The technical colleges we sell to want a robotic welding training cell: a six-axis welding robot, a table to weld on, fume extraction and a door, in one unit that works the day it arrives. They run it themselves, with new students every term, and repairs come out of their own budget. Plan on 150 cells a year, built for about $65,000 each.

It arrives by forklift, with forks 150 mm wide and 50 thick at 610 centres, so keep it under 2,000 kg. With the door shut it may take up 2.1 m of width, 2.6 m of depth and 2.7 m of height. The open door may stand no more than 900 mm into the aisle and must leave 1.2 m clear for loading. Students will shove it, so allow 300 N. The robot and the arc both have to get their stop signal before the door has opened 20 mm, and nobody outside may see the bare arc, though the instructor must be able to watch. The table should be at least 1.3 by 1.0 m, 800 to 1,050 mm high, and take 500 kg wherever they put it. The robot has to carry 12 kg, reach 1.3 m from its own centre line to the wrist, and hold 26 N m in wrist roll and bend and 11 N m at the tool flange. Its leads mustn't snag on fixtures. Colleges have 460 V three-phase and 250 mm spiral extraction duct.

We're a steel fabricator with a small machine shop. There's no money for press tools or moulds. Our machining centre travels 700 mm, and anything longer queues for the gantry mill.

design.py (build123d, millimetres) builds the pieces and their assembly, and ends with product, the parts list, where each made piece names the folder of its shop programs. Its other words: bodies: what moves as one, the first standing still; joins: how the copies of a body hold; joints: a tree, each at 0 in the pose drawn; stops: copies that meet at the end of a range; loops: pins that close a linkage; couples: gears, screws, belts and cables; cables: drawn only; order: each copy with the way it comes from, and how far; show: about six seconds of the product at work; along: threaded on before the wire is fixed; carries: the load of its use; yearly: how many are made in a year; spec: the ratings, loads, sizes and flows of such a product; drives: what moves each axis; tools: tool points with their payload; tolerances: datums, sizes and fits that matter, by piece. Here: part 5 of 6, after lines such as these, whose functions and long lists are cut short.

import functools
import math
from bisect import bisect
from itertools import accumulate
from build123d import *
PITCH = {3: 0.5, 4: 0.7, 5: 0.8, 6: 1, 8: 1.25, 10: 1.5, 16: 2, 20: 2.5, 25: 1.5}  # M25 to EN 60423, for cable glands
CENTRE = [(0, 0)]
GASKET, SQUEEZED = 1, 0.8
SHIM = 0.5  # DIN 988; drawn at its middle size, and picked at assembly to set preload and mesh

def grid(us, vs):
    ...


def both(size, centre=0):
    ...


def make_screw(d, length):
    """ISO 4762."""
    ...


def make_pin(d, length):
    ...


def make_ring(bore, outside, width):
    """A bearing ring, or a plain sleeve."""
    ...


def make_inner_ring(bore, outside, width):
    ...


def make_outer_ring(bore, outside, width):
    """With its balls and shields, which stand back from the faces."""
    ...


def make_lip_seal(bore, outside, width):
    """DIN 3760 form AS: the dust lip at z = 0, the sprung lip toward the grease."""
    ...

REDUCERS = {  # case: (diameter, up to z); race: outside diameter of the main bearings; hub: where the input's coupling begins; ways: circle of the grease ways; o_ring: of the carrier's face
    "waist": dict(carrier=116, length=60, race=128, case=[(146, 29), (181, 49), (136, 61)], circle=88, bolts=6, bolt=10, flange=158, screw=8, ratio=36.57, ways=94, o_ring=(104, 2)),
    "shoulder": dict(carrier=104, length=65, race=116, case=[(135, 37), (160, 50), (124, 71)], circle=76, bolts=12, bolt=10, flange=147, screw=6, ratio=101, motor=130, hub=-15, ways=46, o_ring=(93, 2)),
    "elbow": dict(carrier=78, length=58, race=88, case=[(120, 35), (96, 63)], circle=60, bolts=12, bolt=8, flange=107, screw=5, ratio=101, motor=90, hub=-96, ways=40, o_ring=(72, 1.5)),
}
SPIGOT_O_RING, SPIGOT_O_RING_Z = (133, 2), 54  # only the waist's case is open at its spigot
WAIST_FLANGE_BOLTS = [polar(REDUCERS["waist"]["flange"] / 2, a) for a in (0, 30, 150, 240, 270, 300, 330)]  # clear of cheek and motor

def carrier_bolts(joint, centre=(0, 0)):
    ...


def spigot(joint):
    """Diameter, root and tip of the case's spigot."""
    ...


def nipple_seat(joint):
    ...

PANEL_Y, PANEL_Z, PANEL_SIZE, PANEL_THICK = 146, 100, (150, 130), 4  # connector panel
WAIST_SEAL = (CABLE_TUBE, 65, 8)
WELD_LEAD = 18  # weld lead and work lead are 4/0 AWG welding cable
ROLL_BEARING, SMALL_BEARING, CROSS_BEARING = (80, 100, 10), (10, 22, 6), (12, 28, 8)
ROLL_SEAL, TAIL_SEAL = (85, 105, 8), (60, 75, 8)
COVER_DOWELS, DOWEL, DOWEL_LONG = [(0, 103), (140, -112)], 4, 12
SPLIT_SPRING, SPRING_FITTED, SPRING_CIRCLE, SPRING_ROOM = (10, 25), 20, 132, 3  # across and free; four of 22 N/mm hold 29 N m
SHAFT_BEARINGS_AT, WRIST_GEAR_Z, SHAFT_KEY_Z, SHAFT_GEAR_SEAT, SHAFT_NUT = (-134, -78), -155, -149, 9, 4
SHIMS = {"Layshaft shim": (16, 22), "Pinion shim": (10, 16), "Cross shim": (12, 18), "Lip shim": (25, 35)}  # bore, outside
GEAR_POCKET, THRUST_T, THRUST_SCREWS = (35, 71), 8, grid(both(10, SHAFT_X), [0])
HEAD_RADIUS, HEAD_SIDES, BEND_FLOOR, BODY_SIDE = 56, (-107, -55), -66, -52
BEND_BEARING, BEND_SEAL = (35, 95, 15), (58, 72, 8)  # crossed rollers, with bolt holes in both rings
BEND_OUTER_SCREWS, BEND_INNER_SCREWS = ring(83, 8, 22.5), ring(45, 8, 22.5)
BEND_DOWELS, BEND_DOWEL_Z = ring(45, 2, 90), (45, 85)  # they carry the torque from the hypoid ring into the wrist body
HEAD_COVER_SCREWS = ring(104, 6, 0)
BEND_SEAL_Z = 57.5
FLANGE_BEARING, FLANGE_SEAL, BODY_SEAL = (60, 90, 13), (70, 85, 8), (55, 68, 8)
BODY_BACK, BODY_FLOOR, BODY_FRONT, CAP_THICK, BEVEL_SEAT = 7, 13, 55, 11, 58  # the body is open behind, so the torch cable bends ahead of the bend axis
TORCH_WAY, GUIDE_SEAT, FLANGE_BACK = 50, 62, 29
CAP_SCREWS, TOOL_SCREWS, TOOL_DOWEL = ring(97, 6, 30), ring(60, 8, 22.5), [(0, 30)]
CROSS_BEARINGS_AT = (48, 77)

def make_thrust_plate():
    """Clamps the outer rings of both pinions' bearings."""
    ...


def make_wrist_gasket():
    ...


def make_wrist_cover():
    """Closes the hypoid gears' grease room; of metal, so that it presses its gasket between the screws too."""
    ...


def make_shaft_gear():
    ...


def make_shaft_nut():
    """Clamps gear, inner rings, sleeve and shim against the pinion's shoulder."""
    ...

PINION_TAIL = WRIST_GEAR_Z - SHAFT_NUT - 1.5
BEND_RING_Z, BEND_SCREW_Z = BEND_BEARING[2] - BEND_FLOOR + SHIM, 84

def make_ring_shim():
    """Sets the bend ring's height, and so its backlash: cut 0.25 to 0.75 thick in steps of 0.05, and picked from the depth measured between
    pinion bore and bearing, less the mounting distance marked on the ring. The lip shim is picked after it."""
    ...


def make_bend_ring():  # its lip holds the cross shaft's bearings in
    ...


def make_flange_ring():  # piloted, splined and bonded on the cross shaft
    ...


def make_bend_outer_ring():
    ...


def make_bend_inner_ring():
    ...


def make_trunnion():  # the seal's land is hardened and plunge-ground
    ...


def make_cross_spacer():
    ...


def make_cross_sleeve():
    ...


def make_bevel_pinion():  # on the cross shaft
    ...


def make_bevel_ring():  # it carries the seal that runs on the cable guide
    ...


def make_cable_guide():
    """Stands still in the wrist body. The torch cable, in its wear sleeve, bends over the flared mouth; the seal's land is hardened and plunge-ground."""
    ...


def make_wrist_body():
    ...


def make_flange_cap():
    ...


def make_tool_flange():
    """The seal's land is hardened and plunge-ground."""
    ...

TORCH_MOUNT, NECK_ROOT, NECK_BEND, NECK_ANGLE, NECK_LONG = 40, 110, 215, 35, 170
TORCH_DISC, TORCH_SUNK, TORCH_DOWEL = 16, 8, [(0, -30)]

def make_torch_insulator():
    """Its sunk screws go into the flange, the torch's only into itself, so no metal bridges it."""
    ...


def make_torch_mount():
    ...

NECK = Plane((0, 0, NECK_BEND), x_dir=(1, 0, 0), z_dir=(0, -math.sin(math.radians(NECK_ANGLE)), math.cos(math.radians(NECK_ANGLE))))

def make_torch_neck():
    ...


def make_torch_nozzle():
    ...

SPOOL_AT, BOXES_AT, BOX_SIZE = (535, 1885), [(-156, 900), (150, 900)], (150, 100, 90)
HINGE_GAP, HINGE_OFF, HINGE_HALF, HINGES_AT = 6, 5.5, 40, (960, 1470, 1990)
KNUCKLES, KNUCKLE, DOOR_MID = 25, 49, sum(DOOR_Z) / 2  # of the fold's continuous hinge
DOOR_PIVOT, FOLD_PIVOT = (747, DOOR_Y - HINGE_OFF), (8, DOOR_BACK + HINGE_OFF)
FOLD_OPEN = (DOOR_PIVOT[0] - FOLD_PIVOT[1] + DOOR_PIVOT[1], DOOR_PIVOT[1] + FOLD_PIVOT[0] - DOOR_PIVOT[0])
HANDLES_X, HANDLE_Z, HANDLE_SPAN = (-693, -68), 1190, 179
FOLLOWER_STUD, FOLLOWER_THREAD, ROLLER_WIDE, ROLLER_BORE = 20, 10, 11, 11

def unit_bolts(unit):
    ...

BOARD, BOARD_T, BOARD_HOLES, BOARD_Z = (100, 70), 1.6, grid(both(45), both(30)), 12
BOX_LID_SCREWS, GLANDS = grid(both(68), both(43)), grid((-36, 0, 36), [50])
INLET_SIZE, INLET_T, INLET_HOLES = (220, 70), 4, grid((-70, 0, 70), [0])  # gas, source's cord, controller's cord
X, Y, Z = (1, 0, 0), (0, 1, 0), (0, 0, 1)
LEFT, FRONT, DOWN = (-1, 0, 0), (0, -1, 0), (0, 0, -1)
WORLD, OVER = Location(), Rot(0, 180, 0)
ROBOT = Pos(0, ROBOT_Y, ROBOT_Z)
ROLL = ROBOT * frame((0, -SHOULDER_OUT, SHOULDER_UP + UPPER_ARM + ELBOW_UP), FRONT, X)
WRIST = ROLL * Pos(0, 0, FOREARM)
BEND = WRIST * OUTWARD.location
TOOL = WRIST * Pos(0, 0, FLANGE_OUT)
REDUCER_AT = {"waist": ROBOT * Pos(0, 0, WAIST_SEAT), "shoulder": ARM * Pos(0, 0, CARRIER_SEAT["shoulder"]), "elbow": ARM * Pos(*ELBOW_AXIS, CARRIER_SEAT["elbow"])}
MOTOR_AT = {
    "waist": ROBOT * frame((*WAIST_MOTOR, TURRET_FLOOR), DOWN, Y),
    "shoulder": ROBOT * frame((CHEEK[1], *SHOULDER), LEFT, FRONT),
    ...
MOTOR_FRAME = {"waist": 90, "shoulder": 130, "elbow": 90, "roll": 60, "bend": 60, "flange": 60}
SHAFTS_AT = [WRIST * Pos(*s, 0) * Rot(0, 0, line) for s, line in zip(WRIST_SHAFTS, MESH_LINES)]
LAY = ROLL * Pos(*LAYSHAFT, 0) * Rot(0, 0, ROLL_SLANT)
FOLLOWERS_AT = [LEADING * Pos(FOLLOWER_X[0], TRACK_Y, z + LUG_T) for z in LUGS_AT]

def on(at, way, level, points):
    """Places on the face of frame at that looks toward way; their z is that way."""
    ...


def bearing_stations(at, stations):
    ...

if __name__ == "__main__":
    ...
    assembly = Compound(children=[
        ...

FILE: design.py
        *[at * Pos(0, 0, WRIST_GEAR_Z) * OVER * make_shaft_nut() for at in SHAFTS_AT],  # Shaft nut
        WRIST * Pos(0, 0, SHAFT_BEARINGS_AT[0] - THRUST_T) * make_thrust_plate(),  # Thrust plate-1
        *[p * make_screw(5, 20) for p in on(WRIST, "-Z", SHAFT_BEARINGS_AT[0] - THRUST_T, THRUST_SCREWS)],  # Thrust screw
        *[at * Pos(0, 0, WRIST_GEAR_Z) * make_shaft_gear() for at in SHAFTS_AT],  # Shaft gear
        BEND * Pos(0, 0, -BEND_FLOOR) * make_bend_outer_ring(),  # Bend bearing outer-1
        BEND * Pos(0, 0, -BEND_FLOOR) * make_bend_inner_ring(),  # Bend bearing inner-1
        *[p * make_screw(4, 20) for p in on(BEND, "+Z", 10.5 - BEND_FLOOR, BEND_OUTER_SCREWS)],  # Bend bearing screw
        BEND * Pos(0, 0, BEND_SEAL_Z) * make_lip_seal(*BEND_SEAL),  # Bend seal-1
        BEND * make_trunnion(),  # Trunnion-1
        BEND * Pos(0, 0, BEND_RING_Z - SHIM) * make_ring_shim(),  # Ring shim-1
        BEND * make_bend_ring(),  # Bend hypoid ring-1
        *[p * make_screw(4, 40) for p in on(WRIST, "-X", -BEND_SCREW_Z, BEND_INNER_SCREWS)],  # Trunnion screw
        *[p * make_pin(DOWEL, BEND_DOWEL_Z[1] - BEND_DOWEL_Z[0]) for p in on(BEND, "+Z", BEND_DOWEL_Z[0], BEND_DOWELS)],  # Bend dowel
        *[p * make_outer_ring(*CROSS_BEARING) for p in bearing_stations(BEND, CROSS_BEARINGS_AT)],  # Cross bearing outer
        *[p * make_inner_ring(*CROSS_BEARING) for p in bearing_stations(BEND, CROSS_BEARINGS_AT)],  # Cross bearing inner
        BEND * Pos(0, 0, CROSS_BEARINGS_AT[0] + CROSS_BEARING[2]) * make_cross_spacer(),  # Cross spacer-1
        BEND * Pos(0, 0, CROSS_BEARINGS_AT[0] + CROSS_BEARING[2]) * make_cross_sleeve(),  # Cross sleeve-1
        *[BEND * Pos(0, 0, z) * make_ring(*SHIMS["Cross shim"], SHIM) for z in (CROSS_BEARINGS_AT[0] - SHIM, CROSS_BEARINGS_AT[1] + CROSS_BEARING[2])],  # Cross shim
        BEND * Pos(0, 0, CROSS_BEARINGS_AT[1] + CROSS_BEARING[2]) * make_ring(*SHIMS["Lip shim"], SHIM),  # Lip shim-1
        BEND * make_bevel_pinion(),  # Bevel pinion-1
        BEND * make_flange_ring(),  # Flange hypoid ring-1
        BEND * Pos(0, 0, 108) * make_screw(5, 14),  # Cross shaft screw-1
        BEND * Pos(0, 0, -HEAD_SIDES[0]) * make_wrist_gasket(),  # Wrist gasket-1
        BEND * Pos(0, 0, SQUEEZED - HEAD_SIDES[0]) * make_wrist_cover(),  # Wrist cover-1
        *[p * make_screw(3, 10) for p in on(WRIST, "-X", HEAD_SIDES[0] - SQUEEZED - 3, HEAD_COVER_SCREWS)],  # Wrist cover screw
        WRIST * make_wrist_body(),  # Wrist body-1
        WRIST * make_cable_guide(),  # Cable guide-1
        WRIST * Pos(0, 0, FLANGE_BACK - 1) * OVER * make_lip_seal(*BODY_SEAL),  # Body seal-1
        WRIST * Pos(0, 0, BODY_FRONT - FLANGE_BEARING[2]) * make_outer_ring(*FLANGE_BEARING),  # Flange bearing outer-1
        WRIST * Pos(0, 0, BODY_FRONT - FLANGE_BEARING[2]) * make_inner_ring(*FLANGE_BEARING),  # Flange bearing inner-1
        WRIST * make_bevel_ring(),  # Bevel ring-1
        WRIST * make_tool_flange(),  # Tool flange-1
        WRIST * Pos(0, 0, BODY_FRONT) * make_flange_cap(),  # Flange cap-1
        WRIST * Pos(0, 0, BODY_FRONT + CAP_THICK) * OVER * make_lip_seal(*FLANGE_SEAL),  # Flange seal-1
        *[p * make_screw(3, 16) for p in on(WRIST, "+Z", BODY_FRONT + CAP_THICK, CAP_SCREWS)],  # Cap screw
        *[TOOL * Pos(*at, z - 5) * make_pin(4, 10) for at, z in ((TOOL_DOWEL[0], 0), (TORCH_DOWEL[0], TORCH_DISC))],  # Tool dowel
        TOOL * make_torch_insulator(),  # Torch insulator-1
        *[p * make_screw(4, 16) for p in on(TOOL, "+Z", TORCH_DISC - TORCH_SUNK, TOOL_SCREWS[::2])],  # Disc screw
        TOOL * make_torch_mount(),  # Torch mount-1
        TOOL * make_torch_neck(),  # Torch neck-1
        TOOL * NECK.location * Pos(0, 0, NECK_LONG) * make_torch_nozzle(),  # Torch nozzle-1
        *[p * make_screw(4, 16) for p in on(TOOL, "+Z", TORCH_DISC + TORCH_SUNK, TOOL_SCREWS[1::2])],  # Torch screw
    ])

# ======================================================================== product

YELLOW, GRAPHITE, RED, BLACK, CABINET_GREY = "#f0c400 paint", "#2e2e30 paint", "#b82430 paint", "#18181a paint", "#a6a69a paint"
STEEL, STRONG_STEEL, SHEET, GEAR_STEEL, CAST_ALLOY = "mild steel S235", "structural steel S355", "steel DC01", "case-hardening steel 16MnCr5", "aluminium A356"


def made(material, finish, *names, **more):
    return {n: {"folder": n.lower().replace(" ", "_"), "material": material, "finish": finish, **more} for n in names}


def standard(size, *names, finish="blackened steel"):
    return {n: {"bought": size, "finish": finish} for n in names}


def unit(title, **parts):
    """The parts of one bought unit: grams, finish, and threads if any."""
    return {n.replace("_", " "): {"bought": title, "grams": p[0], "finish": p[1], **({"threads": p[2]} if len(p) > 2 else {})} for n, p in parts.items()}


def rubber(title, name, grams):
    return {name: {"bought": title, "material": "rubber NBR", "finish": "black rubber", "grams": grams}}


def lip_seal(name, sizes, grams):
    return rubber("lip seal DIN 3760 AS {} x {} x {} NBR".format(*sizes), name, grams)


def tapped(axis, points, d, start, end, pitch=None, male=False):
    k = "XYZ".index(axis)
    return [{"male": male, "d": d, "pitch": pitch or PITCH[d], "from": [*p[:k], start, *p[k:]], "to": [*p[:k], end, *p[k:]]} for p in points]


def servo(size, title, kg):
    shares = {"Stator": (0.55, "#2a2a2c paint"), "Rotor": (0.2, "steel"), "Brake": (0.19, "#2a2a2c paint"), "Encoder": (0.06, "black plastic")}
    return unit(f"AC servomotor {title}, with 24 V holding brake and absolute encoder", **{f"{n} {size}": (round(1000 * kg * s), f) for n, (s, f) in shares.items()})


def reducer(joint, title, kg, finish):
    r, name = REDUCERS[joint], joint.capitalize()
    case = tapped("Z", WAIST_FLANGE_BOLTS, r["screw"], spigot(joint)[1], r["case"][0][1]) if joint == "waist" else tapped("Z", CENTRE, 6, nipple_seat(joint), spigot(joint)[2])
    carrier = [] if joint == "waist" else [tapped("Z", carrier_bolts(joint), r["bolt"], 0, 2.1 * r["bolt"])]
    return {**unit(title, **{f"{name} reducer case": (round(350 * kg), finish, case), f"{name} reducer carrier": (round(570 * kg), "steel", *carrier),
                             f"{name} reducer input": (round(30 * kg), "steel"), f"{name} main bearing": (round(20 * kg), "steel")}),
            **rubber(title, f"{name} reducer seal", 20), **standard("ORING {}x{}".format(*r["o_ring"]), f"{name} O-ring", finish="black rubber")}


INLET_THREAD = tapped("Z", CENTRE, 25, -INLET_T, -11, 1.5, True)
GLAND_THREAD = tapped("Z", CENTRE, 25, 0, -11, male=True)
PINION_THREAD = tapped("Z", CENTRE, 8, PINION_TAIL, WRIST_GEAR_Z + 1.5, 1, True)
SAFETY_SWITCH = "coded safety switch 24 V, {}, two pulsed outputs, series inputs, assured on at 8 mm and off at 15 mm"
PIECES = {
    **made(STEEL, GRAPHITE, "Side rail", "Fork tube", "Outer cross rail", "Inner cross rail", "End cap", "Foot", "Centre pad", "Left deck", "Right deck", "Corner post",
           "Mid post", "Post foot", "Pedestal foot", "Pedestal", "Pedestal top", "Table rail", "Table bearer", "Table side", "Stringer", "Table leg", "Brace", "Wall sill", "Rear apron", "Stanchion",
           "Hood beam", "Duct collar", "Jamb", "Door track", "Follower lug", "Switch bracket", "Skid", "Stand foot", "Stand post", "Stand top", "Arm plate",
           "Track stop", "Track hanger", "Stanchion sleeve", "Beam sleeve", "Inlet plate", "Roof bearer", "Jamb strip", "Leaf stile", "Leading stile", "Hinged rail", "Leading rail",
           "Apron stringer", "Apron bearer", "Door rest"),
    **made(STRONG_STEEL, GRAPHITE, "Spool guard", "Dress guard", "Cable tray", "Motor guard"),
    **made(STRONG_STEEL, BLACK, "Top bracket"),
    **made(STRONG_STEEL, "blackened steel", "Thrust plate"),
    **made("aluminium 5052-H32", GRAPHITE, "Feeder bracket"),
    **made("rubber NBR", "black rubber", "Forearm gasket", "Wrist gasket"),
    **made(SHEET, GRAPHITE, "Service lid", "Side wall", "Rear wall", "End fascia", "Side fascia", "Front roof", "Rear roof", "Baffle", "Hinged leaf", "Leading leaf", "Window frame", "Closing jamb"),
    **made(SHEET, RED, "Valance", "Side curtain", "Rear curtain"),
    **made(STEEL, "blackened steel", "Table plate"),
    **made(STEEL, "blackened steel", "Pointer block"),
    **made(STEEL, BLACK, "Connector panel"),
    **made(STEEL, YELLOW, "Harness cleat"),
    **made(STRONG_STEEL, YELLOW, "Turret bracket"),
    **made(SHEET, "steel", "Ring shim"),
    **made("steel C45", "blackened steel", "Pointer", "Roll spindle", "Tool flange", "Trunnion", "Cable tube", "Cable guide"),
    **made("steel C45", "steel", "Roll spacer", "Shaft spacer", "Cross spacer", "Shaft sleeve", "Cross sleeve"),
    **made(GEAR_STEEL, "steel", "Waist gear", "Waist pinion", "Roll gear", "Split gear", "Layshaft", "Roll wheel", "Motor pinion", "Shaft gear"),
    **made("cast iron", BLACK, "Base"),
    **made("cast iron", YELLOW, "Turret"),
    **made(CAST_ALLOY, YELLOW, "Upper arm", "Elbow housing", "Forearm", "Wrist support"),
    **made(CAST_ALLOY, "#333336 paint", "Wrist body"),
    **made("aluminium 6061-T6", YELLOW, "Roll cover", "Motor plate", "Wrist cover"),
    **made("aluminium 6061-T6", "#2a2a2c paint", "Roll retainer", "Flange cap"),
    **made("PA12", YELLOW, "Forearm cover"),
    **made("PA12", "black plastic", "Harness clamp", "Clamp cap", "Cleat saddle"),
    **made("phenolic laminate", "black plastic", "Feeder insulator"),
    **made("PC", "smoked clear", "Pane"),
    **standard("ISO4017 M20x80", "Levelling bolt"), **standard("ISO4032 M20", "Levelling nut"), **standard("ISO10642 M6x20", "Table screw"), **standard("ISO10642 M4x8", "Hinge screw"),
    **standard("ISO4017 M8x12", "Work lead bolt"), **standard("ISO4017 M8x30", "Rest bolt"), **standard("ISO4017 M8x50", "Strut bolt", finish="zinc steel"), **standard("ISO4017 M8x60", "Beam bolt"),
    **standard("ISO7040 M8", "Strut nut", "Beam nut"), **standard("ISO7040 M6", "Skid nut", "Post nut", "Clamp nut"), **standard("STUD M6x20", "Skid stud"), **standard("STUD M6x25", "Post stud"),
    **standard("ISO4032 M4", "Window nut"), **standard("ISO4032 M8", "Follower nut", "Rest nut"), **standard("STUD M4x12", "Window stud"),
    **standard("ISO7089 M6", "Clamp washer", "Cap washer", "Insulator washer", "Post washer", "Turret clamp washer"), **standard("ISO7089 M5", "Cleat washer"), **standard("ISO4026 M6x6", "Grease plug"),
    **standard("ORING {}x{}".format(*SPIGOT_O_RING), "Spigot O-ring", finish="black rubber"),
    **standard("TAPPING 4.8x13", "Curtain screw"), **standard("GLAND M16", "Gland", finish="black plastic"),
    **standard("ISO7380 M4x8", "Target screw", "Skin screw"), **standard("ISO7380 M5x8", "Lid screw", "Wall screw"), **standard("ISO7380 M6x10", "Handle screw"),
    **standard("ISO7380 M6x16", "Arm plate screw"), **standard("ISO7380 M6x35", "Pointer screw"),
    **standard("ISO2338 10x24", "Foot dowel"), **standard("ISO2338 4x40", "Bend dowel"), **standard("ISO2338 4x10", "Tool dowel"), **standard("ISO2338 4x12", "Support dowel", "Plate dowel", "Cover dowel"),
    **{name: {"bought": f"ISO4762 {size}", "finish": "blackened steel"} for size, names in {
        "M3x8": ["Board screw"], "M3x10": ["Wrist cover screw"], "M3x16": ["Cap screw"], "M4x8": ["Battery screw", "Socket screw"], "M4x10": ["Switch screw", "Forearm cover screw"],
        "M4x12": ["Box lid screw", "Junction screw"], "M4x16": ["Torch screw", "Disc screw", "Catch screw"], "M4x20": ["Roll gear screw", "Bend bearing screw"], "M4x40": ["Trunnion screw"],
        "M5x10": ["Earth screw", "Box screw", "Panel screw"], "M5x12": ["Top bracket screw", "Elbow bracket screw"], "M5x14": ["Retainer screw", "Cross shaft screw", "Stand screw"], "M5x16": ["Motor screw 60"],
        "M5x20": ["Elbow case screw", "Motor plate screw", "Roll cover screw", "Thrust screw"], "M5x35": ["Cleat screw"], "M6x12": ["Tray screw", "Apron screw", "Turret bracket screw"], "M6x16": ["Wire drive screw", "Support screw"],
        "M6x22": ["Feeder bracket screw"], "M6x20": ["Motor screw 90", "Shoulder case screw", "Spindle screw"], "M6x25": ["Clamp screw"], "M6x40": ["Turret clamp screw"], "M6x55": ["Clamp bolt"],
        "M8x16": ["Unit screw", "Spool screw"], "M8x12": ["Guard screw"], "M8x25": ["Motor screw 130"], "M8x30": ["Elbow carrier screw"], "M8x60": ["Turret screw"],
        "M10x25": ["Shoulder carrier screw"], "M10x65": ["Waist carrier screw"], "M16x45": ["Foot bolt"]}.items() for name in names},
    **unit("angular-contact ball bearing 7900 A5, 10 x 22 x 6", Shaft_bearing_outer=(6, "steel"), Shaft_bearing_inner=(3, "steel")),
    **unit("angular-contact ball bearings 7000 A DT, matched tandem pair, 10 x 26 x 16", Pinion_bearing_outer=(26, "steel"), Pinion_bearing_inner=(12, "steel")),
    **{name: {"bought": f"shim ring DIN 988 {bore} x {outside} x {SHIM}", "finish": "steel", "grams": round(0.00785 * math.pi / 4 * (outside ** 2 - bore ** 2) * SHIM, 1)}
       for name, (bore, outside) in SHIMS.items()},
    **unit("thin lock nut M8 x 1", Shaft_nut=(3, "blackened steel", tapped("Z", CENTRE, 8, 0, SHAFT_NUT, 1))),
    **unit("angular-contact ball bearing 7001 A5, 12 x 28 x 8", Cross_bearing_outer=(14, "steel"), Cross_bearing_inner=(7, "steel")),
    **unit("angular-contact ball bearing 71816 AC, 25 degrees, 80 x 100 x 10", Roll_bearing_outer=(100, "steel"), Roll_bearing_inner=(50, "steel")),
    **unit("crossed-roller bearing 35 x 95 x 15, eight plain bolt holes in each ring, a dowel hole and a dowel slot in the inner", Bend_bearing_outer=(410, "steel"), Bend_bearing_inner=(190, "steel")),
    **unit("crossed-roller bearing RB6013, 60 x 90 x 13", Flange_bearing_outer=(200, "steel"), Flange_bearing_inner=(100, "steel")),
    **lip_seal("Cable tube seal", WAIST_SEAL, 10), **lip_seal("Roll seal", ROLL_SEAL, 35), **lip_seal("Tail seal", TAIL_SEAL, 20),
    **lip_seal("Bend seal", BEND_SEAL, 18), **lip_seal("Body seal", BODY_SEAL, 16), **lip_seal("Flange seal", FLANGE_SEAL, 22),
    **servo(130, "2.3 kW, 8 N m, 4000 rpm, 130 frame", 9.6), **servo(90, "1 kW, 4 N m, 5000 rpm, 90 frame", 5.3), **servo(60, "0.5 kW, 1.2 N m, 6000 rpm, 60 frame", 1.9),
    **reducer("waist", "hollow cycloidal reducer, 181 flange, 36.57:1, 265 N m, with main bearings and seal", 7.3, "blackened steel"),
    **reducer("shoulder", "cycloidal reducer, 160 flange, 101:1, 600 N m, with main bearings and seal", 7.5, YELLOW),
    **reducer("elbow", "cycloidal reducer, 120 flange, 101:1, 245 N m, with main bearings and seal", 3.8, YELLOW),
    **unit("hypoid reducer gear set 30:1, lapped pair", Bend_hypoid_pinion=(80, "steel", PINION_THREAD), Bend_hypoid_ring=(250, "steel")),
    **unit("hypoid reducer gear set 10:1, lapped pair, ring with spline DIN 5480 N 12 x 0.8", Flange_hypoid_pinion=(85, "steel", PINION_THREAD), Flange_hypoid_ring=(150, "steel")),
    **unit("spiral bevel reducer gear set 2.4:1, lapped pair, pinion with spline DIN 5480 W 12 x 0.8", Bevel_pinion=(115, "steel", tapped("Z", CENTRE, 5, 104, 92)), Bevel_ring=(330, "steel")),
    **unit("parallel key DIN 6885 A 4 x 4 x 8", Wheel_key=(1, "steel")),
    **unit(f"die spring ISO 10243, {SPLIT_SPRING[0]} across, {SPLIT_SPRING[1]} free, 22 N/mm", Split_spring=(5, "steel")),
    **unit("shoulder screw ISO 7379 6 x 10, M5", Split_screw=(6, "blackened steel", tapped("Z", CENTRE, 5, 0, -9.5, male=True))),
    **unit("grease nipple DIN 71412 A M6", Grease_nipple=(3, "zinc steel", tapped("Z", CENTRE, 6, 0, -5.5, male=True))),
    **unit("magnetic drain plug M6 with sealing ring", Drain_plug=(12, YELLOW, tapped("Z", CENTRE, 6, 0, -8, male=True))),
    **unit("polyurethane buffer 24 x 20, 95 Shore A, on a steel plate with M6 stud", Shoulder_buffer=(22, "black plastic", tapped("Z", CENTRE, 6, 0, -12, male=True))),
    **unit("clip-on edge trim for 4 mm plate, PVC on a steel spine, cut to length", Edge_trim=(9, "#9a9ca0 plastic")),
    **unit("parallel key DIN 6885 A 3 x 3 x 8", Shaft_key=(0.5, "steel")),
    **unit("keyed modular connector size 16 B with plug, 500 V, 12 poles of 40 A, 20 of 16 A and earth", Power_socket=(620, "#303032 paint")),
    **unit("keyed bulkhead signal connector M25 with plug, 26 poles, shielded", Base_socket=(160, "black plastic", tapped("Z", CENTRE, 25, -PANEL_THICK, -22, 1.5, True))),
    **unit("lock nut M25 x 1.5", **dict.fromkeys(("Socket_nut", "Inlet_nut", "Conduit_nut"), (10, "brass", tapped("Z", CENTRE, 25, 0, 5, 1.5)))),
    **unit("cable gland M25 for cords of 11 to 17", Source_cord_gland=(25, "black plastic", INLET_THREAD)),
    **unit("cable gland M25 for cords of 7 to 12", Controller_cord_gland=(25, "black plastic", INLET_THREAD)),

    **unit(f"cable gland M25 for a weld lead of {WELD_LEAD}", Weld_lead_gland=(25, "black plastic", GLAND_THREAD)),
    **unit("cable gland M25 with reducing insert for 6 to 9", Hose_gland=(25, "black plastic", GLAND_THREAD)), **unit("cable gland M25 with reducing insert for 7 to 12", Conduit_gland=(25, "black plastic", GLAND_THREAD)),
    **unit("insulated bulkhead fitting M25 for wire conduit of 10, with ceramic inlet guide", Conduit_fitting=(45, "black plastic", tapped("Z", CENTRE, 25, -3, -14, male=True))),
    **unit("bulkhead gas fitting 5/8-18 with hose tail", Gas_inlet=(140, "brass", INLET_THREAD)),
    **unit("right-angle crimp lug 4/0 AWG (107 mm2), M8", Work_lug=(85, "copper")), **unit("right-angle crimp lug 6 mm2, M5, for protective earth", Earth_lug=(5, "copper")),
    **unit("heavy washer DIN 7349 M8, 8.4 x 21 x 4", Strut_washer=(9, "zinc steel"), Beam_washer=(9, "zinc steel")),
    **unit("serrated contact washer M6, 6.4 x 12 x 1.6, which earths through paint", Skid_washer=(1, "zinc steel")),
    **unit("serrated contact washer M5, 5.3 x 10 x 1, which earths through paint", Earth_washer=(0.5, "zinc steel")),
    **rubber("cable grommet for a 22 hole", "Sill grommet", 2), **rubber("cable grommet for a 50 tube's end", "Tube grommet", 5),
    **unit("battery box 6 V with four C cells", Battery_box=(330, "black plastic")),
    **unit("sealed distribution block with ten keyed, locking plugs, 48 poles, 600 V", Junction_block=(110, "black plastic")),
    **unit("robotic wire drive 40 V DC, four rolls, with gas valve", Wire_drive=(6000, "#2a2a2c paint")),
    **unit("through-arm guide tube 28 x 1.5 with cuff, polyamide", Torch_conduit=(40, "black plastic")),
    **unit("air-cooled through-arm MIG torch 500 A", Torch_mount=(580, "aluminium"), Torch_neck=(550, "nickel"), Torch_nozzle=(120, "blackened steel")),
    **unit("insulating disc for a MIG torch, glass laminate with M4 inserts", Torch_insulator=(110, "black plastic", tapped("Z", TOOL_SCREWS[1::2], 4, TORCH_DISC, TORCH_DISC - 10))),
    **unit("slotted strut channel 41 x 41 x 2.5, 1150 long", Strut=(2900, "zinc steel")),
    **{f"{place} hinge {half}": {"bought": title, "material": STEEL, "finish": GRAPHITE, "grams": grams}
       for place, title, grams in (("Jamb", "weld-on lift-off hinge 10 x 80, right hand", 65), ("Fold", "continuous hinge 55 x 3, pin 6, 1225 long, with countersunk slots", 1000)) for half in ("pin", "socket")},
    **unit("bridge handle 179, polyamide, M6 inserts", Handle=(150, "#303032 plastic", tapped("Z", grid(both(HANDLE_SPAN / 2), [0]), 6, 0, 12))),
    **unit(SAFETY_SWITCH.format("block"), Door_switch=(200, "#505052 plastic")), **unit(SAFETY_SWITCH.format("round"), Door_sensor=(50, "#505052 plastic")),
    **unit(SAFETY_SWITCH.format("flat"), Fold_switch=(70, "#303032 plastic")), **unit("coded target for a safety switch", Switch_target=(8, "#505052 plastic")),
    **unit("safety relay 24 V, PL e, two two-channel inputs with cross-fault check, force-guided and monitored contacts", Safety_relay=(260, "#e8c000 plastic")),
    **unit("magnetic door catch 50 N", Door_catch=(90, "black plastic")),
    **unit("sealed cam follower KR 19 PP, M8", Follower=(17, "steel", tapped("Z", CENTRE, 8, FOLLOWER_THREAD - FOLLOWER_STUD, -FOLLOWER_STUD, male=True)), Follower_roller=(14, "steel")),
    **unit("robot controller 460 V 3 kVA, with six-axis amplifier, fused isolator, two-channel stop unit, and safety-rated zone and speed limit",
           Controller_cabinet=(42000, CABINET_GREY, tapped("Z", unit_bolts("controller"), 8, 0, 16)), Controller_door=(6000, CABINET_GREY), Controller_cooler=(4000, BLACK),
           Operator_panel=(700, BLACK), Isolator=(900, "#2a2a2c plastic"), Large_port_cover=(60, "#303032 plastic"), Small_port_cover=(20, "#303032 plastic"),
           Stop_collar=(15, "#e8c000 plastic"), Stop_button=(40, "#d02028 plastic"), Servo_amplifier=(14000, "#e8c000 plastic"), Main_board=(3500, "#e8c000 plastic"),
           Cable_entry=(350, "black plastic"), Stop_unit=(2800, "zinc steel"), Transformer=(46000, "zinc steel")),
    **unit("teach pendant 24 V with enabling switch and emergency stop", Pendant=(850, "#2c2c2e plastic"), Pendant_screen=(80, "#f0f2f6 plastic"),
           Pendant_keypad=(50, "#b8c4d8 plastic"), Pendant_stop=(20, "#d02028 plastic")),
    **unit("inverter welding source 460 V, 450 A, with two hard-wired shutdown inputs", Welding_source=(62000, "#323234 paint", tapped("Z", unit_bolts("source"), 8, 0, 16)), Source_side=(2400, "#a82028 paint"),
           Source_display=(900, "black plastic"), Source_meter=(2, "#701018 plastic"), Output_stud_cover=(130, "#242426 plastic")),
    **unit("spool spindle 51 mm with drag brake and 15 kg spool of wire", Spool_spindle=(600, "black plastic", tapped("Z", grid(both(18), [0]), 8, 0, 16)), Wire_spool=(15800, "copper")),
    **unit("die-cast junction box 150 x 100 x 90, IP65", Junction_box=(700, GRAPHITE, tapped("Z", BOARD_HOLES, 3, BOARD_Z, 3) + tapped("Z", BOX_LID_SCREWS, 4, BOX_SIZE[2], BOX_SIZE[2] - 11)
                                                                     + tapped("Y", GLANDS, 16, BOX_SIZE[1] / 2, BOX_SIZE[1] / 2 - 3, 1.5))),
    **unit("polycarbonate junction box lid 150 x 100 with gasket", Box_lid=(80, "smoked clear")),
    **unit("terminal strip 600 V with three 10 A fuses and earth terminal", Terminal_strip=(220, "grey plastic")),
}

# ------------------------------------------------------------------------ order of assembly, bodies and joins

BODIES, JOINS = {"frame": []}, []
ROLLERS = ("lower roller", "upper roller")
UP, BACK, RIGHT = Z, Y, X


def of(name, first, last=None):
    """Copies first to last of a piece; the first so many, if only one number is given."""
    return [f"{name}-{k}" for k in (range(first, last + 1) if last else range(1, first + 1))]


def join(kind, copies, *others):
    """Joins each copy to each of the others, or to its own entry of a list."""
    for other in others:
        JOINS.extend([a, b, kind] for a, b in zip(copies, other if isinstance(other, list) else [other] * len(copies)))


def put(body, copies, way=None, travel=60, **joins):
    """A step of the order; it also gives the copies their body and their joins."""
    copies = [copies] if isinstance(copies, str) else copies
    BODIES.setdefault(body, []).extend(copies)
    for kind, others in joins.items():
        join(kind, copies, *(others if isinstance(others, tuple) else (others,)))
    return {"put": copies, **({"from": list(way), "travel": travel} if way else {})}


def each(body, copies, way, travel):
    return [put(body, copy, way, travel) for copy in copies]


def put_unit(parts, way=None, travel=60):
    """The parts of one bought unit, by body, in one step."""
    return {"put": [c for body, copies in parts.items() for c in put(body, copies)["put"]], **({"from": list(way), "travel": travel} if way else {})}


def group(name, way, travel, *steps, lift=0):
    steps = [s for step in steps for s in (step if isinstance(step, list) else [step])]
    way_in = {"path": [[0, 0, lift], [travel * v for v in way]]} if lift else {"from": list(way), "travel": travel}
    return [{"group": name, "steps": steps}, {"put": ["@" + name], **way_in}]


def put_bearing(name, k, housed, turning, way, travel, seat_in, shaft, on_shaft="press"):
    """The outer ring is a push fit (H7), but the roll's is shrunk in, and the inner a light press, unless it is bonded; the fits are all called press."""
    outer, inner = f"{name} outer-{k}", f"{name} inner-{k}"
    JOINS.extend([[outer, seat_in, "press"], [inner, shaft, on_shaft]])
    return put_unit({housed: outer, turning: inner}, way, travel)


def put_motor(joint, body, k, way=None, travel=60):
    size = MOTOR_FRAME[joint]
    return put_unit({body: [f"{n} {size}-{k}" for n in ("Stator", "Brake", "Encoder")], f"{joint} rotor": f"Rotor {size}-{k}"}, way, travel)


def put_reducer(joint, case, carrier, driven, way, travel):
    name = joint.capitalize()
    return group(f"{joint} reducer", way, travel,
                 put_unit({case: [f"{name} reducer case-1", f"{name} reducer seal-1", *of(f"{name} main bearing", 2)], carrier: f"{name} reducer carrier-1", driven: f"{name} reducer input-1"}),
                 put(carrier, f"{name} O-ring-1", DOWN if joint == "waist" else RIGHT, 30 if joint == "shoulder" else 110),
                 put(case, "Spigot O-ring-1", UP, 25) if joint == "waist" else put(case, f"Grease nipple-{list(REDUCERS).index(joint) + 1}", LEFT, 15))


def put_small_motor(joint, body, k):
    return [*group(f"{joint} motor", BACK, 45, put_motor(joint, body, k), put(f"{joint} rotor", f"Motor pinion-{k}", FRONT, 15, glue=f"Rotor 60-{k}")),
            put(body, of("Motor screw 60", 4 * k - 3, 4 * k), BACK, 130)]


def put_wrist_shaft(joint, k):
    shaft, pinion = f"{joint} shaft", f"{joint.capitalize()} hypoid pinion-1"
    return [*group(shaft, FRONT, 40, put(shaft, pinion), put(shaft, f"Pinion shim-{k}", BACK, 105),
                   put_bearing("Pinion bearing", 2 * k, "forearm", shaft, BACK, 105, "Wrist support-1", pinion), put(shaft, f"Shaft sleeve-{k}", BACK, 90), put("forearm", f"Shaft spacer-{k}", BACK, 90),
                   put_bearing("Pinion bearing", 2 * k - 1, "forearm", shaft, BACK, 50, "Wrist support-1", pinion)),
            put(shaft, f"Shaft key-{k}", (SHAFTS_AT[k - 1] * Pos(1, 0, 0)).position - SHAFTS_AT[k - 1].position, 6), put(shaft, f"Shaft gear-{k}", BACK, 35, glue=pinion),
            put(shaft, f"Shaft nut-{k}", BACK, 12)]


# The arm's screws go in with thread locker, its grease plugs with thread sealant, and the metal joints round its gear rooms (motor flanges, roll cover,
# retainer, motor plate, flange cap) with liquid gasket; none of these is listed as a join
WRIST_BODY = group(
    "wrist body", RIGHT, 70,
    put("wrist", "Wrist body-1"), put("wrist", "Grease plug-9", UP, 15), put("wrist", "Grease plug-10", DOWN, 15), put("wrist", "Cable guide-1", FRONT, 60, press="Wrist body-1"),
    group("flange", FRONT, 100, put("flange", "Tool flange-1"), put_bearing("Flange bearing", 1, "wrist", "flange", BACK, 95, "Wrist body-1", "Tool flange-1"),
          put("flange", "Bevel ring-1", BACK, 30, press="Tool flange-1"), put("flange", "Body seal-1", BACK, 20, press="Bevel ring-1"), put("flange", "Tool dowel-1", FRONT, 15, press="Tool flange-1")),
    group("cap", FRONT, 35, put("wrist", "Flange cap-1"), put("wrist", "Flange seal-1", FRONT, 15, press="Flange cap-1")), put("wrist", of("Cap screw", 6), FRONT, 25),
    group("trunnion", LEFT, 35, put("wrist", "Trunnion-1"), put_bearing("Cross bearing", 1, "wrist", "cross shaft", LEFT, 45, "Trunnion-1", "Bevel pinion-1"),
          put("wrist", "Cross spacer-1", LEFT, 40), put("cross shaft", "Cross sleeve-1", LEFT, 40), put_bearing("Cross bearing", 2, "wrist", "cross shaft", LEFT, 12, "Trunnion-1", "Bevel pinion-1"),
          put("cross shaft", "Cross shim-1", RIGHT, 15), put("cross shaft", "Bevel pinion-1", RIGHT, 70),
          put("cross shaft", "Cross shim-2", LEFT, 25)))
WRIST_UNIT = group(
    "wrist", FRONT, 160,
    put("forearm", "Wrist support-1"), put("forearm", "Bend seal-1", LEFT, 60, press="Wrist support-1"),
    put_unit({"forearm": "Bend bearing outer-1", "wrist": "Bend bearing inner-1"}, LEFT, 50), put("forearm", of("Bend bearing screw", 8), LEFT, 60), WRIST_BODY,
    put("wrist", "Ring shim-1", LEFT, 35), put("wrist", "Lip shim-1", LEFT, 30), put("wrist", "Bend hypoid ring-1", LEFT, 40), put("wrist", of("Bend dowel", 2), LEFT, 70, press="Wrist body-1"), put("wrist", of("Trunnion screw", 8), LEFT, 75),
    group("pinions", BACK, 150, put("forearm", "Thrust plate-1"), put_wrist_shaft("bend", 1), put_wrist_shaft("flange", 2)), put("forearm", of("Thrust screw", 2), BACK, 40),
    put("forearm", "Grease plug-7", UP, 15), put("forearm", "Grease plug-8", DOWN, 15), put("cross shaft", "Flange hypoid ring-1", LEFT, 35, glue="Bevel pinion-1"), put("cross shaft", "Cross shaft screw-1", LEFT, 25),
    put("forearm", "Wrist gasket-1", LEFT, 20), put("forearm", "Wrist cover-1", LEFT, 20), put("forearm", of("Wrist cover screw", 6), LEFT, 25),
    put("forearm", of("Support dowel", 2), BACK, 15, press="Wrist support-1"), put("forearm", "Motor plate-1", BACK, 20), put("forearm", of("Support screw", 3), BACK, 30),
    put_small_motor("bend", "forearm", 2), put_small_motor("flange", "forearm", 3))
FOREARM_UNIT = group(
    "forearm", FRONT, 190,
    put("forearm", "Forearm-1"), put("forearm", "Roll spindle-1", BACK, 25), put("forearm", of("Spindle screw", 8), BACK, 30), put("forearm", of("Plate dowel", 2), FRONT, 15, press="Forearm-1"), WRIST_UNIT,
    put("forearm", of("Motor plate screw", 4), FRONT, 30), put("forearm", "Forearm gasket-1", LEFT, 15), put("forearm", "Forearm cover-1", LEFT, 15), put("forearm", of("Forearm cover screw", 6), LEFT, 20))
ELBOW_UNIT = group(
    "elbow", RIGHT, 320,
    put("elbow", "Elbow housing-1"), put_bearing("Roll bearing", 1, "elbow", "forearm", FRONT, 90, "Elbow housing-1", "Roll spindle-1"), put("elbow", "Roll spacer-1", FRONT, 75),
    put_bearing("Roll bearing", 2, "elbow", "forearm", FRONT, 25, "Elbow housing-1", "Roll spindle-1"),
    group("retainer", FRONT, 15, put("elbow", "Roll retainer-1"), put("elbow", "Roll seal-1", FRONT, 15, press="Roll retainer-1")), put("elbow", of("Retainer screw", 6), FRONT, 30),
    put_bearing("Shaft bearing", 2, "elbow", "layshaft", BACK, 55, "Elbow housing-1", "Layshaft-1", "glue"), FOREARM_UNIT,
    group("roll gear", BACK, 85, put("forearm", "Roll gear-1"), put("forearm", of("Split spring", 4), FRONT, 40), put("forearm", "Split gear-1", FRONT, 40), put("forearm", of("Split screw", 4), FRONT, 45)),
    put("forearm", of("Roll gear screw", 8), BACK, 60),
    group("layshaft", BACK, 60, put("layshaft", "Layshaft-1"), put("layshaft", "Wheel key-1", (LAY * Pos(1, 0, 0)).position - LAY.position, 15),
          put("layshaft", "Roll wheel-1", BACK, 25, press="Layshaft-1"), put_bearing("Shaft bearing", 1, "elbow", "layshaft", BACK, 12, "Roll cover-1", "Layshaft-1")),
    put("elbow", of("Cover dowel", 2), BACK, 15, press="Elbow housing-1"), put("elbow", "Layshaft shim-1", BACK, 10), put("elbow", "Roll cover-1", BACK, 25),
    put("elbow", "Drain plug-1", DOWN, 15), put("elbow", of("Grease plug", 4, 6), BACK, 15),
    put("elbow", of("Roll cover screw", 9), BACK, 35), put("elbow", "Tail seal-1", BACK, 20, press="Roll cover-1"),
    put_small_motor("roll", "elbow", 1), put("elbow", "Junction block-1", BACK, 15), put("elbow", of("Junction screw", 2), BACK, 40),
    put("elbow", "Harness cleat-1", LEFT, 15), put("elbow", "Cleat saddle-1", LEFT, 20), put("elbow", "Cleat saddle-2", LEFT, 30), put("elbow", of("Cleat washer", 2), LEFT, 15), put("elbow", of("Cleat screw", 2), LEFT, 45),
    put("elbow", "Motor guard-1", RIGHT, 15), put("elbow", of("Elbow bracket screw", 2), RIGHT, 25))
UPPER_ARM_UNIT = group(
    "upper arm", LEFT, 80,
    put("upper arm", "Upper arm-1"), put_reducer("shoulder", "upper arm", "turret", "shoulder rotor", RIGHT, 60), put("upper arm", of("Shoulder case screw", 12), RIGHT, 70),
    put_reducer("elbow", "upper arm", "elbow", "elbow rotor", RIGHT, 60), put("upper arm", of("Elbow case screw", 12), RIGHT, 60),
    *[group(f"clamp {k}", LEFT, 70, put("upper arm", f"Harness clamp-{k}"), put("upper arm", f"Clamp cap-{k}", BACK, 20),
            put("upper arm", of("Cap washer", 4 * k - 3, 4 * k - 2), BACK, 10), put("upper arm", of("Clamp bolt", 2 * k - 1, 2 * k), BACK, 65),
            put("upper arm", of("Cap washer", 4 * k - 1, 4 * k), FRONT, 90), put("upper arm", of("Clamp nut", 2 * k - 1, 2 * k), FRONT, 90)) for k in (1, 2)],
    put("upper arm", of("Clamp washer", 4), LEFT, 45), put("upper arm", of("Clamp screw", 4), LEFT, 65),
    put("upper arm", of("Arm plate", 2), RIGHT, 15), put("upper arm", of("Arm plate screw", 4), RIGHT, 20),
    put("upper arm", "Top bracket-1", LEFT, 120), put("upper arm", of("Top bracket screw", 2), LEFT, 20), put("upper arm", "Edge trim-1", UP, 30, clamp="Top bracket-1"))
ARM_UNIT = group(
    "arm", UP, 1500,
    put("frame", "Base-1"), put("frame", "Cable tube-1", UP, 50, press="Base-1"), put("frame", "Grease nipple-1", BACK, 15),
    group("panel", BACK, 40, put("frame", "Connector panel-1"), put("frame", "Base socket-1", BACK, 35), put("frame", "Socket nut-1", FRONT, 30),
          put("frame", "Power socket-1", BACK, 15), put("frame", of("Socket screw", 4), BACK, 110),
          put("frame", "Battery box-1", BACK, 15), put("frame", of("Battery screw", 2), BACK, 70)), put("frame", of("Panel screw", 4), BACK, 20),
    put_reducer("waist", "turret", "frame", "waist input", UP, 110), put("frame", of("Waist carrier screw", 6), UP, 90),
    put("waist input", "Waist gear-1", UP, 45, glue="Waist reducer input-1"),
    group("turret", UP, 65, put("turret", "Turret-1"), put("turret", "Cable tube seal-1", DOWN, 50, press="Turret-1"),
          put("turret", ["Grease plug-1", "Grease plug-3"], UP, 15), put("turret", "Grease plug-2", BACK, 15), put("turret", "Shoulder buffer-1", FRONT, 14), put("turret", "Shoulder buffer-2", UP, 20)),
    put("turret", of("Turret screw", 7), UP, 70), put("frame", "Tube grommet-1", UP, 15, press="Cable tube-1"),
    group("waist motor", UP, 45, put_motor("waist", "turret", 1), put("waist rotor", "Waist pinion-1", DOWN, 25, glue="Rotor 90-1")), put("turret", of("Motor screw 90", 4), UP, 30),
    put("turret", "Cable tray-1", LEFT, 15), put("turret", of("Tray screw", 2), LEFT, 20),
    put("turret", "Turret bracket-1", LEFT, 15), put("turret", of("Turret bracket screw", 2), LEFT, 20), each("turret", of("Clamp cap", 3, 4), LEFT, 20),
    put("turret", of("Turret clamp washer", 2), LEFT, 10), put("turret", of("Turret clamp screw", 2), LEFT, 45),
    UPPER_ARM_UNIT, put("turret", of("Shoulder carrier screw", 12), RIGHT, 50), put_motor("shoulder", "turret", 1, RIGHT, 130), put("turret", of("Motor screw 130", 4), RIGHT, 35),
    ELBOW_UNIT, put("elbow", of("Elbow carrier screw", 12), RIGHT, 130), put_motor("elbow", "elbow", 2, RIGHT, 45), put("elbow", of("Motor screw 90", 5, 8), RIGHT, 30),
    put("elbow", "Feeder bracket-1", BACK, 170), put("elbow", "Feeder insulator-1", UP, 15), put("elbow", of("Insulator washer", 4), UP, 15), put("elbow", of("Feeder bracket screw", 4), UP, 35),
    put("elbow", "Torch conduit-1", BACK, 260, press="Wire drive-1"), put("elbow", "Wire drive-1", BACK, 170), put("elbow", of("Wire drive screw", 4), UP, 25),
    put("flange", "Torch insulator-1", FRONT, 15), put("flange", of("Disc screw", 4), FRONT, 30), put("flange", "Tool dowel-2", FRONT, 10, press="Torch insulator-1"),
    put("flange", ["Torch mount-1", "Torch neck-1", "Torch nozzle-1"], FRONT, 20), each("flange", of("Torch screw", 4), FRONT, 55))
CELL_FRAME = [  # MAG-welded in a jig, then powder-coated
    put("frame", "Fork tube-1"), put("frame", of("Inner cross rail", 4), RIGHT, 30, weld="Fork tube-1"), put("frame", "Fork tube-2", RIGHT, 30),
    put("frame", of("Outer cross rail", 3), LEFT, 30, weld="Fork tube-1"), put("frame", of("Outer cross rail", 4, 6), RIGHT, 30, weld="Fork tube-2"),
    put("frame", of("Side rail", 2), UP, 120), put("frame", of("End cap", 2), FRONT, 20, weld=of("Side rail", 2)), put("frame", of("End cap", 3, 4), BACK, 20, weld=of("Side rail", 2)),
    put("frame", of("Foot", 2), LEFT, 220, weld="Side rail-1"), put("frame", of("Foot", 3, 4), RIGHT, 220, weld="Side rail-2"),
    put("frame", of("Centre pad", 4), FRONT, 120, weld=of("Inner cross rail", 4)),
    *group("left deck", UP, 30, put("frame", "Left deck-1", weld=("Side rail-1", "Fork tube-1", *of("Outer cross rail", 3))),
           put("frame", of("Skid stud", 6) + of("Post stud", 4), DOWN, 25, press="Left deck-1")),
    *group("right deck", UP, 30, put("frame", "Right deck-1", weld=("Side rail-2", "Fork tube-2", *of("Outer cross rail", 4, 6))),
           put("frame", of("Skid stud", 7, 8) + of("Post stud", 5, 8), DOWN, 25, press="Right deck-1")),
    put("frame", of("Corner post", 4), UP, 30, weld=["Side rail-1", "Side rail-1", "Side rail-2", "Side rail-2"]),
    put("frame", of("End cap", 5, 8), UP, 20, weld=of("Corner post", 4)),
    *group("pedestal", UP, 30, put("frame", "Pedestal foot-1", weld=(*of("Fork tube", 2), *of("Inner cross rail", 2, 3))),
           put("frame", "Pedestal-1", UP, 30, weld="Pedestal foot-1"), put("frame", "Pedestal top-1", UP, 30, weld="Pedestal-1")),
    put("frame", of("Post foot", 2), UP, 30), put("frame", of("Post washer", 8), UP, 20), put("frame", of("Post nut", 8), UP, 20),
    put("frame", of("Mid post", 2), UP, 30, weld=of("Post foot", 2)), put("frame", of("Table leg", 2), UP, 30, weld=["Left deck-1", "Right deck-1"]),
    put("frame", of("Table side", 2), UP, 1400, weld=(of("Mid post", 2), ["Corner post-1", "Corner post-3"], ["Corner post-2", "Corner post-4"])),
    put("frame", "Table rail-1", FRONT, 80, weld=("Corner post-1", "Corner post-3", *of("Table side", 2))), put("frame", "Table rail-2", BACK, 80, weld=("Corner post-2", "Corner post-4", *of("Table side", 2))),
    put("frame", of("Table bearer", 2), UP, 70, weld=tuple(of("Table side", 2))), put("frame", of("Stringer", 4), UP, 70, weld=("Table rail-1", "Table bearer-1")),
    put("frame", of("Apron stringer", 2), UP, 70, weld=tuple(of("Table bearer", 2))), put("frame", of("Apron bearer", 2), UP, 70, weld=(of("Apron stringer", 2), of("Table side", 2))),
    put("frame", of("Brace", 2), BACK, 70, weld=(of("Table leg", 2), "Table bearer-1")), put("frame", of("Brace", 3, 4), FRONT, 70, weld=(of("Table leg", 2), of("Stringer", 2))),
    put("frame", of("Wall sill", 2), UP, 60, weld=of("Table side", 2)),
    put("frame", of("Stanchion", 4), UP, 30, weld=["Table side-1", "Table side-1", "Table side-2", "Table side-2"]),
    put("frame", of("Stanchion sleeve", 8), FRONT, 40, weld=sorted(2 * of("Stanchion", 4))), put("frame", "Inlet plate-1", UP, 20, weld="Right deck-1"),
    put("frame", "Jamb-1", FRONT, 140, weld="Corner post-3"), put("frame", "Jamb strip-1", LEFT, 20, weld="Jamb-1"), put("frame", "Closing jamb-1", FRONT, 20, weld="Corner post-1"),
    put("frame", "Track hanger-1", DOWN, 20, weld="Table rail-1"), put("frame", of("Door track", 2), FRONT, 100, weld=("Corner post-1", "Corner post-3")),
    put("frame", of("Track stop", 2), LEFT, 1560, weld=of("Door track", 2)),
    put("frame", "Switch bracket-1", RIGHT, 30, weld="Corner post-1"), put("frame", of("Jamb hinge pin", 3), LEFT, 20, weld="Jamb-1"),
    put("frame", of("Door rest", 2), FRONT, 20, weld="Corner post-3"), put("frame", of("Rest nut", 2), LEFT, 15), put("frame", of("Rest bolt", 2), LEFT, 40),
    put("frame", of("Levelling nut", 4), UP, 30), put("frame", of("Levelling bolt", 4), UP, 100), put("frame", of("Foot dowel", 2), UP, 20, press="Pedestal top-1")]
join("weld", of("Inner cross rail", 4), "Fork tube-2")
join("weld", of("Outer cross rail", 6), 3 * ["Side rail-1"] + 3 * ["Side rail-2"])
join("weld", of("Table leg", 2), "Table bearer-1")
join("weld", ["Door track-1"], "Track hanger-1")


def put_box(k, content):
    return [*group(f"box {k}", UP, 30, put("frame", f"Junction box-{k}"), put("frame", of("Gland", 3 * k - 2, 3 * k), BACK, 20)),
            put("frame", of("Earth washer", 2 * k, 2 * k + 1), UP, 100), put("frame", of("Box screw", 2 * k - 1, 2 * k), UP, 110),
            put("frame", content, UP, 100), put("frame", of("Board screw", 4 * k - 3, 4 * k), UP, 100),
            put("frame", f"Box lid-{k}", UP, 15), put("frame", of("Box lid screw", 4 * k - 3, 4 * k), UP, 20)]


def put_window(body, k, way):
    studs, nuts = (of(n, 6 * k - 5, 6 * k) for n in ("Window stud", "Window nut"))
    return [put(body, studs, [-v for v in way], 20, press=f"{body.capitalize()}-1"), put(body, f"Pane-{k}", way, 35), put(body, f"Window frame-{k}", way, 35), put(body, nuts, way, 20)]


def put_leaf_frame(body, left, right, way):
    rails = of(f"{body.split()[0].capitalize()} rail", 2)
    join("weld", rails, right)
    return [put(body, left), put(body, rails, way, 20, weld=left), put(body, right, way, 20)]


LOWER_BAY = [
    put("frame", ["Door catch-1", "Fold switch-1"], FRONT, 90), put("frame", of("Catch screw", 4), DOWN, 60),
    put("frame", "Earth washer-1", UP, 15), put("frame", "Earth lug-1", UP, 15), put("frame", "Earth screw-1", UP, 20), *put_box(1, "Safety relay-1"), *put_box(2, "Terminal strip-1"),
    put("frame", ["Gas inlet-1", "Source cord gland-1", "Controller cord gland-1"], BACK, 45), put("frame", of("Inlet nut", 3), FRONT, 40),
    put("frame", ["Weld lead gland-1", "Hose gland-1"], FRONT, 20), put("frame", ["Hose gland-2", "Conduit gland-1"], BACK, 20),
    *group("spool stand", BACK, 600, put("frame", "Stand foot-1"), put("frame", "Stand post-1", UP, 20, weld="Stand foot-1"), put("frame", "Stand top-1", UP, 20, weld="Stand post-1"),
           put("frame", "Spool guard-1", UP, 20), put("frame", of("Guard screw", 2), UP, 35), put("frame", "Conduit fitting-1", LEFT, 20), put("frame", "Conduit nut-1", RIGHT, 20),
           put("frame", ["Spool spindle-1", "Wire spool-1"], BACK, 30), put("frame", of("Spool screw", 2), FRONT, 25)),
    put("frame", of("Stand screw", 4), UP, 25),
    *group("source", FRONT, 900, put("frame", ["Welding source-1", *of("Source side", 2), "Source display-1", *of("Source meter", 2), *of("Output stud cover", 2)]),
           put("frame", of("Skid", 3, 4), DOWN, 20), put("frame", of("Unit screw", 5, 8), DOWN, 40), lift=16),
    *group("controller", FRONT, 750,
           put("frame", [f"{n}-1" for n in ("Controller cabinet", "Controller door", "Controller cooler", "Operator panel", "Isolator", "Large port cover", "Small port cover",
                                            "Stop collar", "Stop button", "Servo amplifier", "Main board", "Stop unit", "Transformer", "Cable entry")]),
           put("frame", of("Skid", 2), DOWN, 20), put("frame", of("Unit screw", 4), DOWN, 40), lift=16),
    put("frame", of("Skid washer", 8), UP, 15), put("frame", of("Skid nut", 8), UP, 20),
    {**put("frame", ["Pendant-1", "Pendant screen-1", "Pendant keypad-1", "Pendant stop-1"]), "path": [[0, 0, 16], [0, -100, 0]]}]
join("rests", ["Pendant-1"], "Operator panel-1")
ENCLOSURE = [
    put("frame", "Rear apron-1", BACK, 1100), put("frame", of("Apron screw", 8), UP, 25), put("frame", ["Service lid-1", "Dress guard-1"], UP, 10), put("frame", of("Lid screw", 4), UP, 15),
    *each("frame", of("Lid screw", 5, 6), UP, 15),
    put("frame", "Table plate-1", FRONT, 1300), put("frame", of("Table screw", 6), UP, 35), put("frame", "Work lug-1", DOWN, 90), put("frame", "Work lead bolt-1", DOWN, 90),
    put("frame", of("Sill grommet", 4), UP, 15, press=sorted(2 * of("Wall sill", 2))),
    *group("pointer", UP, 20, put("frame", "Pointer block-1"), put("frame", "Pointer-1", UP, 25, glue="Pointer block-1")), put("frame", of("Pointer screw", 2), UP, 45),
    put("frame", of("Strut", 4), UP, 400), put("frame", of("Strut washer", 8), FRONT, 15), put("frame", of("Strut bolt", 8), FRONT, 60), put("frame", of("Strut nut", 8), BACK, 25),
    *group("hood", UP, 350, put("frame", "End fascia-1"), put("frame", of("Side fascia", 2), BACK, 80, weld="End fascia-1"), put("frame", of("Hood beam", 2), BACK, 1450, weld=tuple(of("Side fascia", 2))),
           put("frame", of("Beam sleeve", 4), FRONT, 50, weld=2 * of("Hood beam", 2)), put("frame", "End fascia-2", BACK, 80, weld=tuple(of("Side fascia", 2))),
           put("frame", of("Roof bearer", 3), UP, 50, weld=tuple(of("Side fascia", 2))),
           put("frame", "Front roof-1", UP, 20, weld=("End fascia-1", *of("Side fascia", 2), *of("Roof bearer", 2))),
           put("frame", "Rear roof-1", UP, 20, weld=("End fascia-2", "Front roof-1", *of("Side fascia", 2), *of("Roof bearer", 2, 3))),
           put("frame", "Duct collar-1", UP, 20, weld="Rear roof-1"), put("frame", "Baffle-1", DOWN, 200, weld="Rear roof-1"),
           put("frame", ["Valance-1", *of("Side curtain", 2), "Rear curtain-1"], DOWN, 20), put("frame", of("Curtain screw", 12), DOWN, 20)),
    {**put("frame", of("Beam bolt", 4)), "path": [[0, -70, 0], [0, 0, -480]]}, *[{**put("frame", of(name, 4)), "path": [[0, 50, 0], [0, 0, -480]]} for name in ("Beam washer", "Beam nut")],
    put("frame", "Side wall-1", LEFT, 120), put("frame", "Side wall-2", RIGHT, 120), put("frame", "Rear wall-1", BACK, 50),
    put("frame", of("Wall screw", 6), LEFT, 20), put("frame", of("Wall screw", 7, 12), RIGHT, 20), put("frame", of("Wall screw", 13, 18), BACK, 20),
    put("frame", ["Door switch-1", "Door sensor-1"], RIGHT, 70), put("frame", of("Switch screw", 4), FRONT, 45),
    *group("hinged leaf", UP, 40, put_leaf_frame("hinged leaf", "Leaf stile-1", "Leaf stile-2", BACK),
           put("hinged leaf", of("Jamb hinge socket", 3), BACK, 20, weld="Leaf stile-2"),
           group("hinged skin", RIGHT, 30, put("hinged leaf", "Hinged leaf-1"), put_window("hinged leaf", 1, LEFT)), put("hinged leaf", of("Skin screw", 10), RIGHT, 20)),
    *group("leading leaf", LEFT, 120, put_leaf_frame("leading leaf", "Leading stile-1", "Leaf stile-3", FRONT), put("leading leaf", of("Follower lug", 2), RIGHT, 15, weld="Leading stile-1"),
           group("leading skin", LEFT, 30, put("leading leaf", "Leading leaf-1"), put_window("leading leaf", 2, RIGHT),
                 put("leading leaf", of("Handle", 2), LEFT, 15), put("leading leaf", of("Handle screw", 4), RIGHT, 35)), put("leading leaf", of("Skin screw", 11, 20), LEFT, 20),
           put("leading leaf", of("Switch target", 3), RIGHT, 15), put("leading leaf", of("Target screw", 6), RIGHT, 20),
           [put_unit({"leading leaf": f"Follower-{k}", roller: f"Follower roller-{k}"}, UP, 25) for k, roller in enumerate(ROLLERS, 1)], put("leading leaf", of("Follower nut", 2), DOWN, 15), lift=-12),
    put_unit({"hinged leaf": "Fold hinge pin-1", "leading leaf": "Fold hinge socket-1"}, FRONT, 20),
    put("hinged leaf", of("Hinge screw", 5), FRONT, 15), put("leading leaf", of("Hinge screw", 6, 10), FRONT, 15)]
ORDER = [*CELL_FRAME, *ARM_UNIT, *each("frame", of("Foot bolt", 4), UP, 55), *LOWER_BAY, *ENCLOSURE]

# ------------------------------------------------------------------------ joints and gearing


def point(at, *p):
    return [round(v, 3) for v in (at * Pos(*p)).position]


def hinge(name, parent, moves, at, axis, span=None, **more):
    return {"name": name, "type": "hinge", "on": parent, "moves": moves, "at": point(at, 0, 0, 0), "axis": list(axis), **({"range": span} if span else {}), **more}


def geared(follows, drive, ratio, follower, driver, **more):
    return {"follows": follows, "drive": drive, "ratio": ratio, "between": [follower, driver], **more}


JOINTS = [  # the arm's own ranges; in the cell, the controller's zone keeps it off table, door, walls and hood, and its interference check off its own shoulder
    hinge("waist", "frame", "turret", REDUCER_AT["waist"] * Pos(0, 0, 30), UP, [-170, 170]),
    hinge("shoulder", "turret", "upper arm", REDUCER_AT["shoulder"] * Pos(0, 0, 30), RIGHT, [-90, 145]),
    hinge("elbow", "upper arm", "elbow", REDUCER_AT["elbow"] * Pos(0, 0, 30), LEFT, [-180, 275]),
    hinge("roll", "elbow", "forearm", ROLL * Pos(0, 0, 196), FRONT, [-190, 190]),
    hinge("bend", "forearm", "wrist", BEND * Pos(0, 0, 73), LEFT, [-180, 180]),
    hinge("flange", "wrist", "flange", WRIST * Pos(0, 0, 48), FRONT, [-450, 450]),
    hinge("waist input", "turret", "waist input", ROBOT * Pos(0, 0, 290), UP),
    hinge("layshaft", "elbow", "layshaft", LAY * Pos(0, 0, 120), FRONT),
    hinge("bend shaft", "forearm", "bend shaft", SHAFTS_AT[0] * Pos(0, 0, -98), FRONT),
    hinge("flange shaft", "forearm", "flange shaft", SHAFTS_AT[1] * Pos(0, 0, -98), FRONT),
    hinge("cross shaft", "wrist", "cross shaft", BEND * Pos(0, 0, 66), LEFT),
    *[hinge(f"{j} rotor", parent, f"{j} rotor", MOTOR_AT[j] * Pos(0, 0, -40), axis) for j, parent, axis in (
        ("waist", "turret", UP), ("shoulder", "turret", RIGHT), ("elbow", "elbow", LEFT), ("roll", "elbow", FRONT), ("bend", "forearm", FRONT), ("flange", "forearm", FRONT))],
    hinge("door", "frame", "hinged leaf", Pos(*DOOR_PIVOT, HINGES_AT[1]), UP, [-90, 0], lifts_off=True),
    hinge("fold", "hinged leaf", "leading leaf", Pos(*FOLD_OPEN, DOOR_MID), UP, [0, 180]),
    *[hinge(roller, "leading leaf", roller, at * Pos(0, 0, 6), UP) for roller, at in zip(ROLLERS, FOLLOWERS_AT)],
]
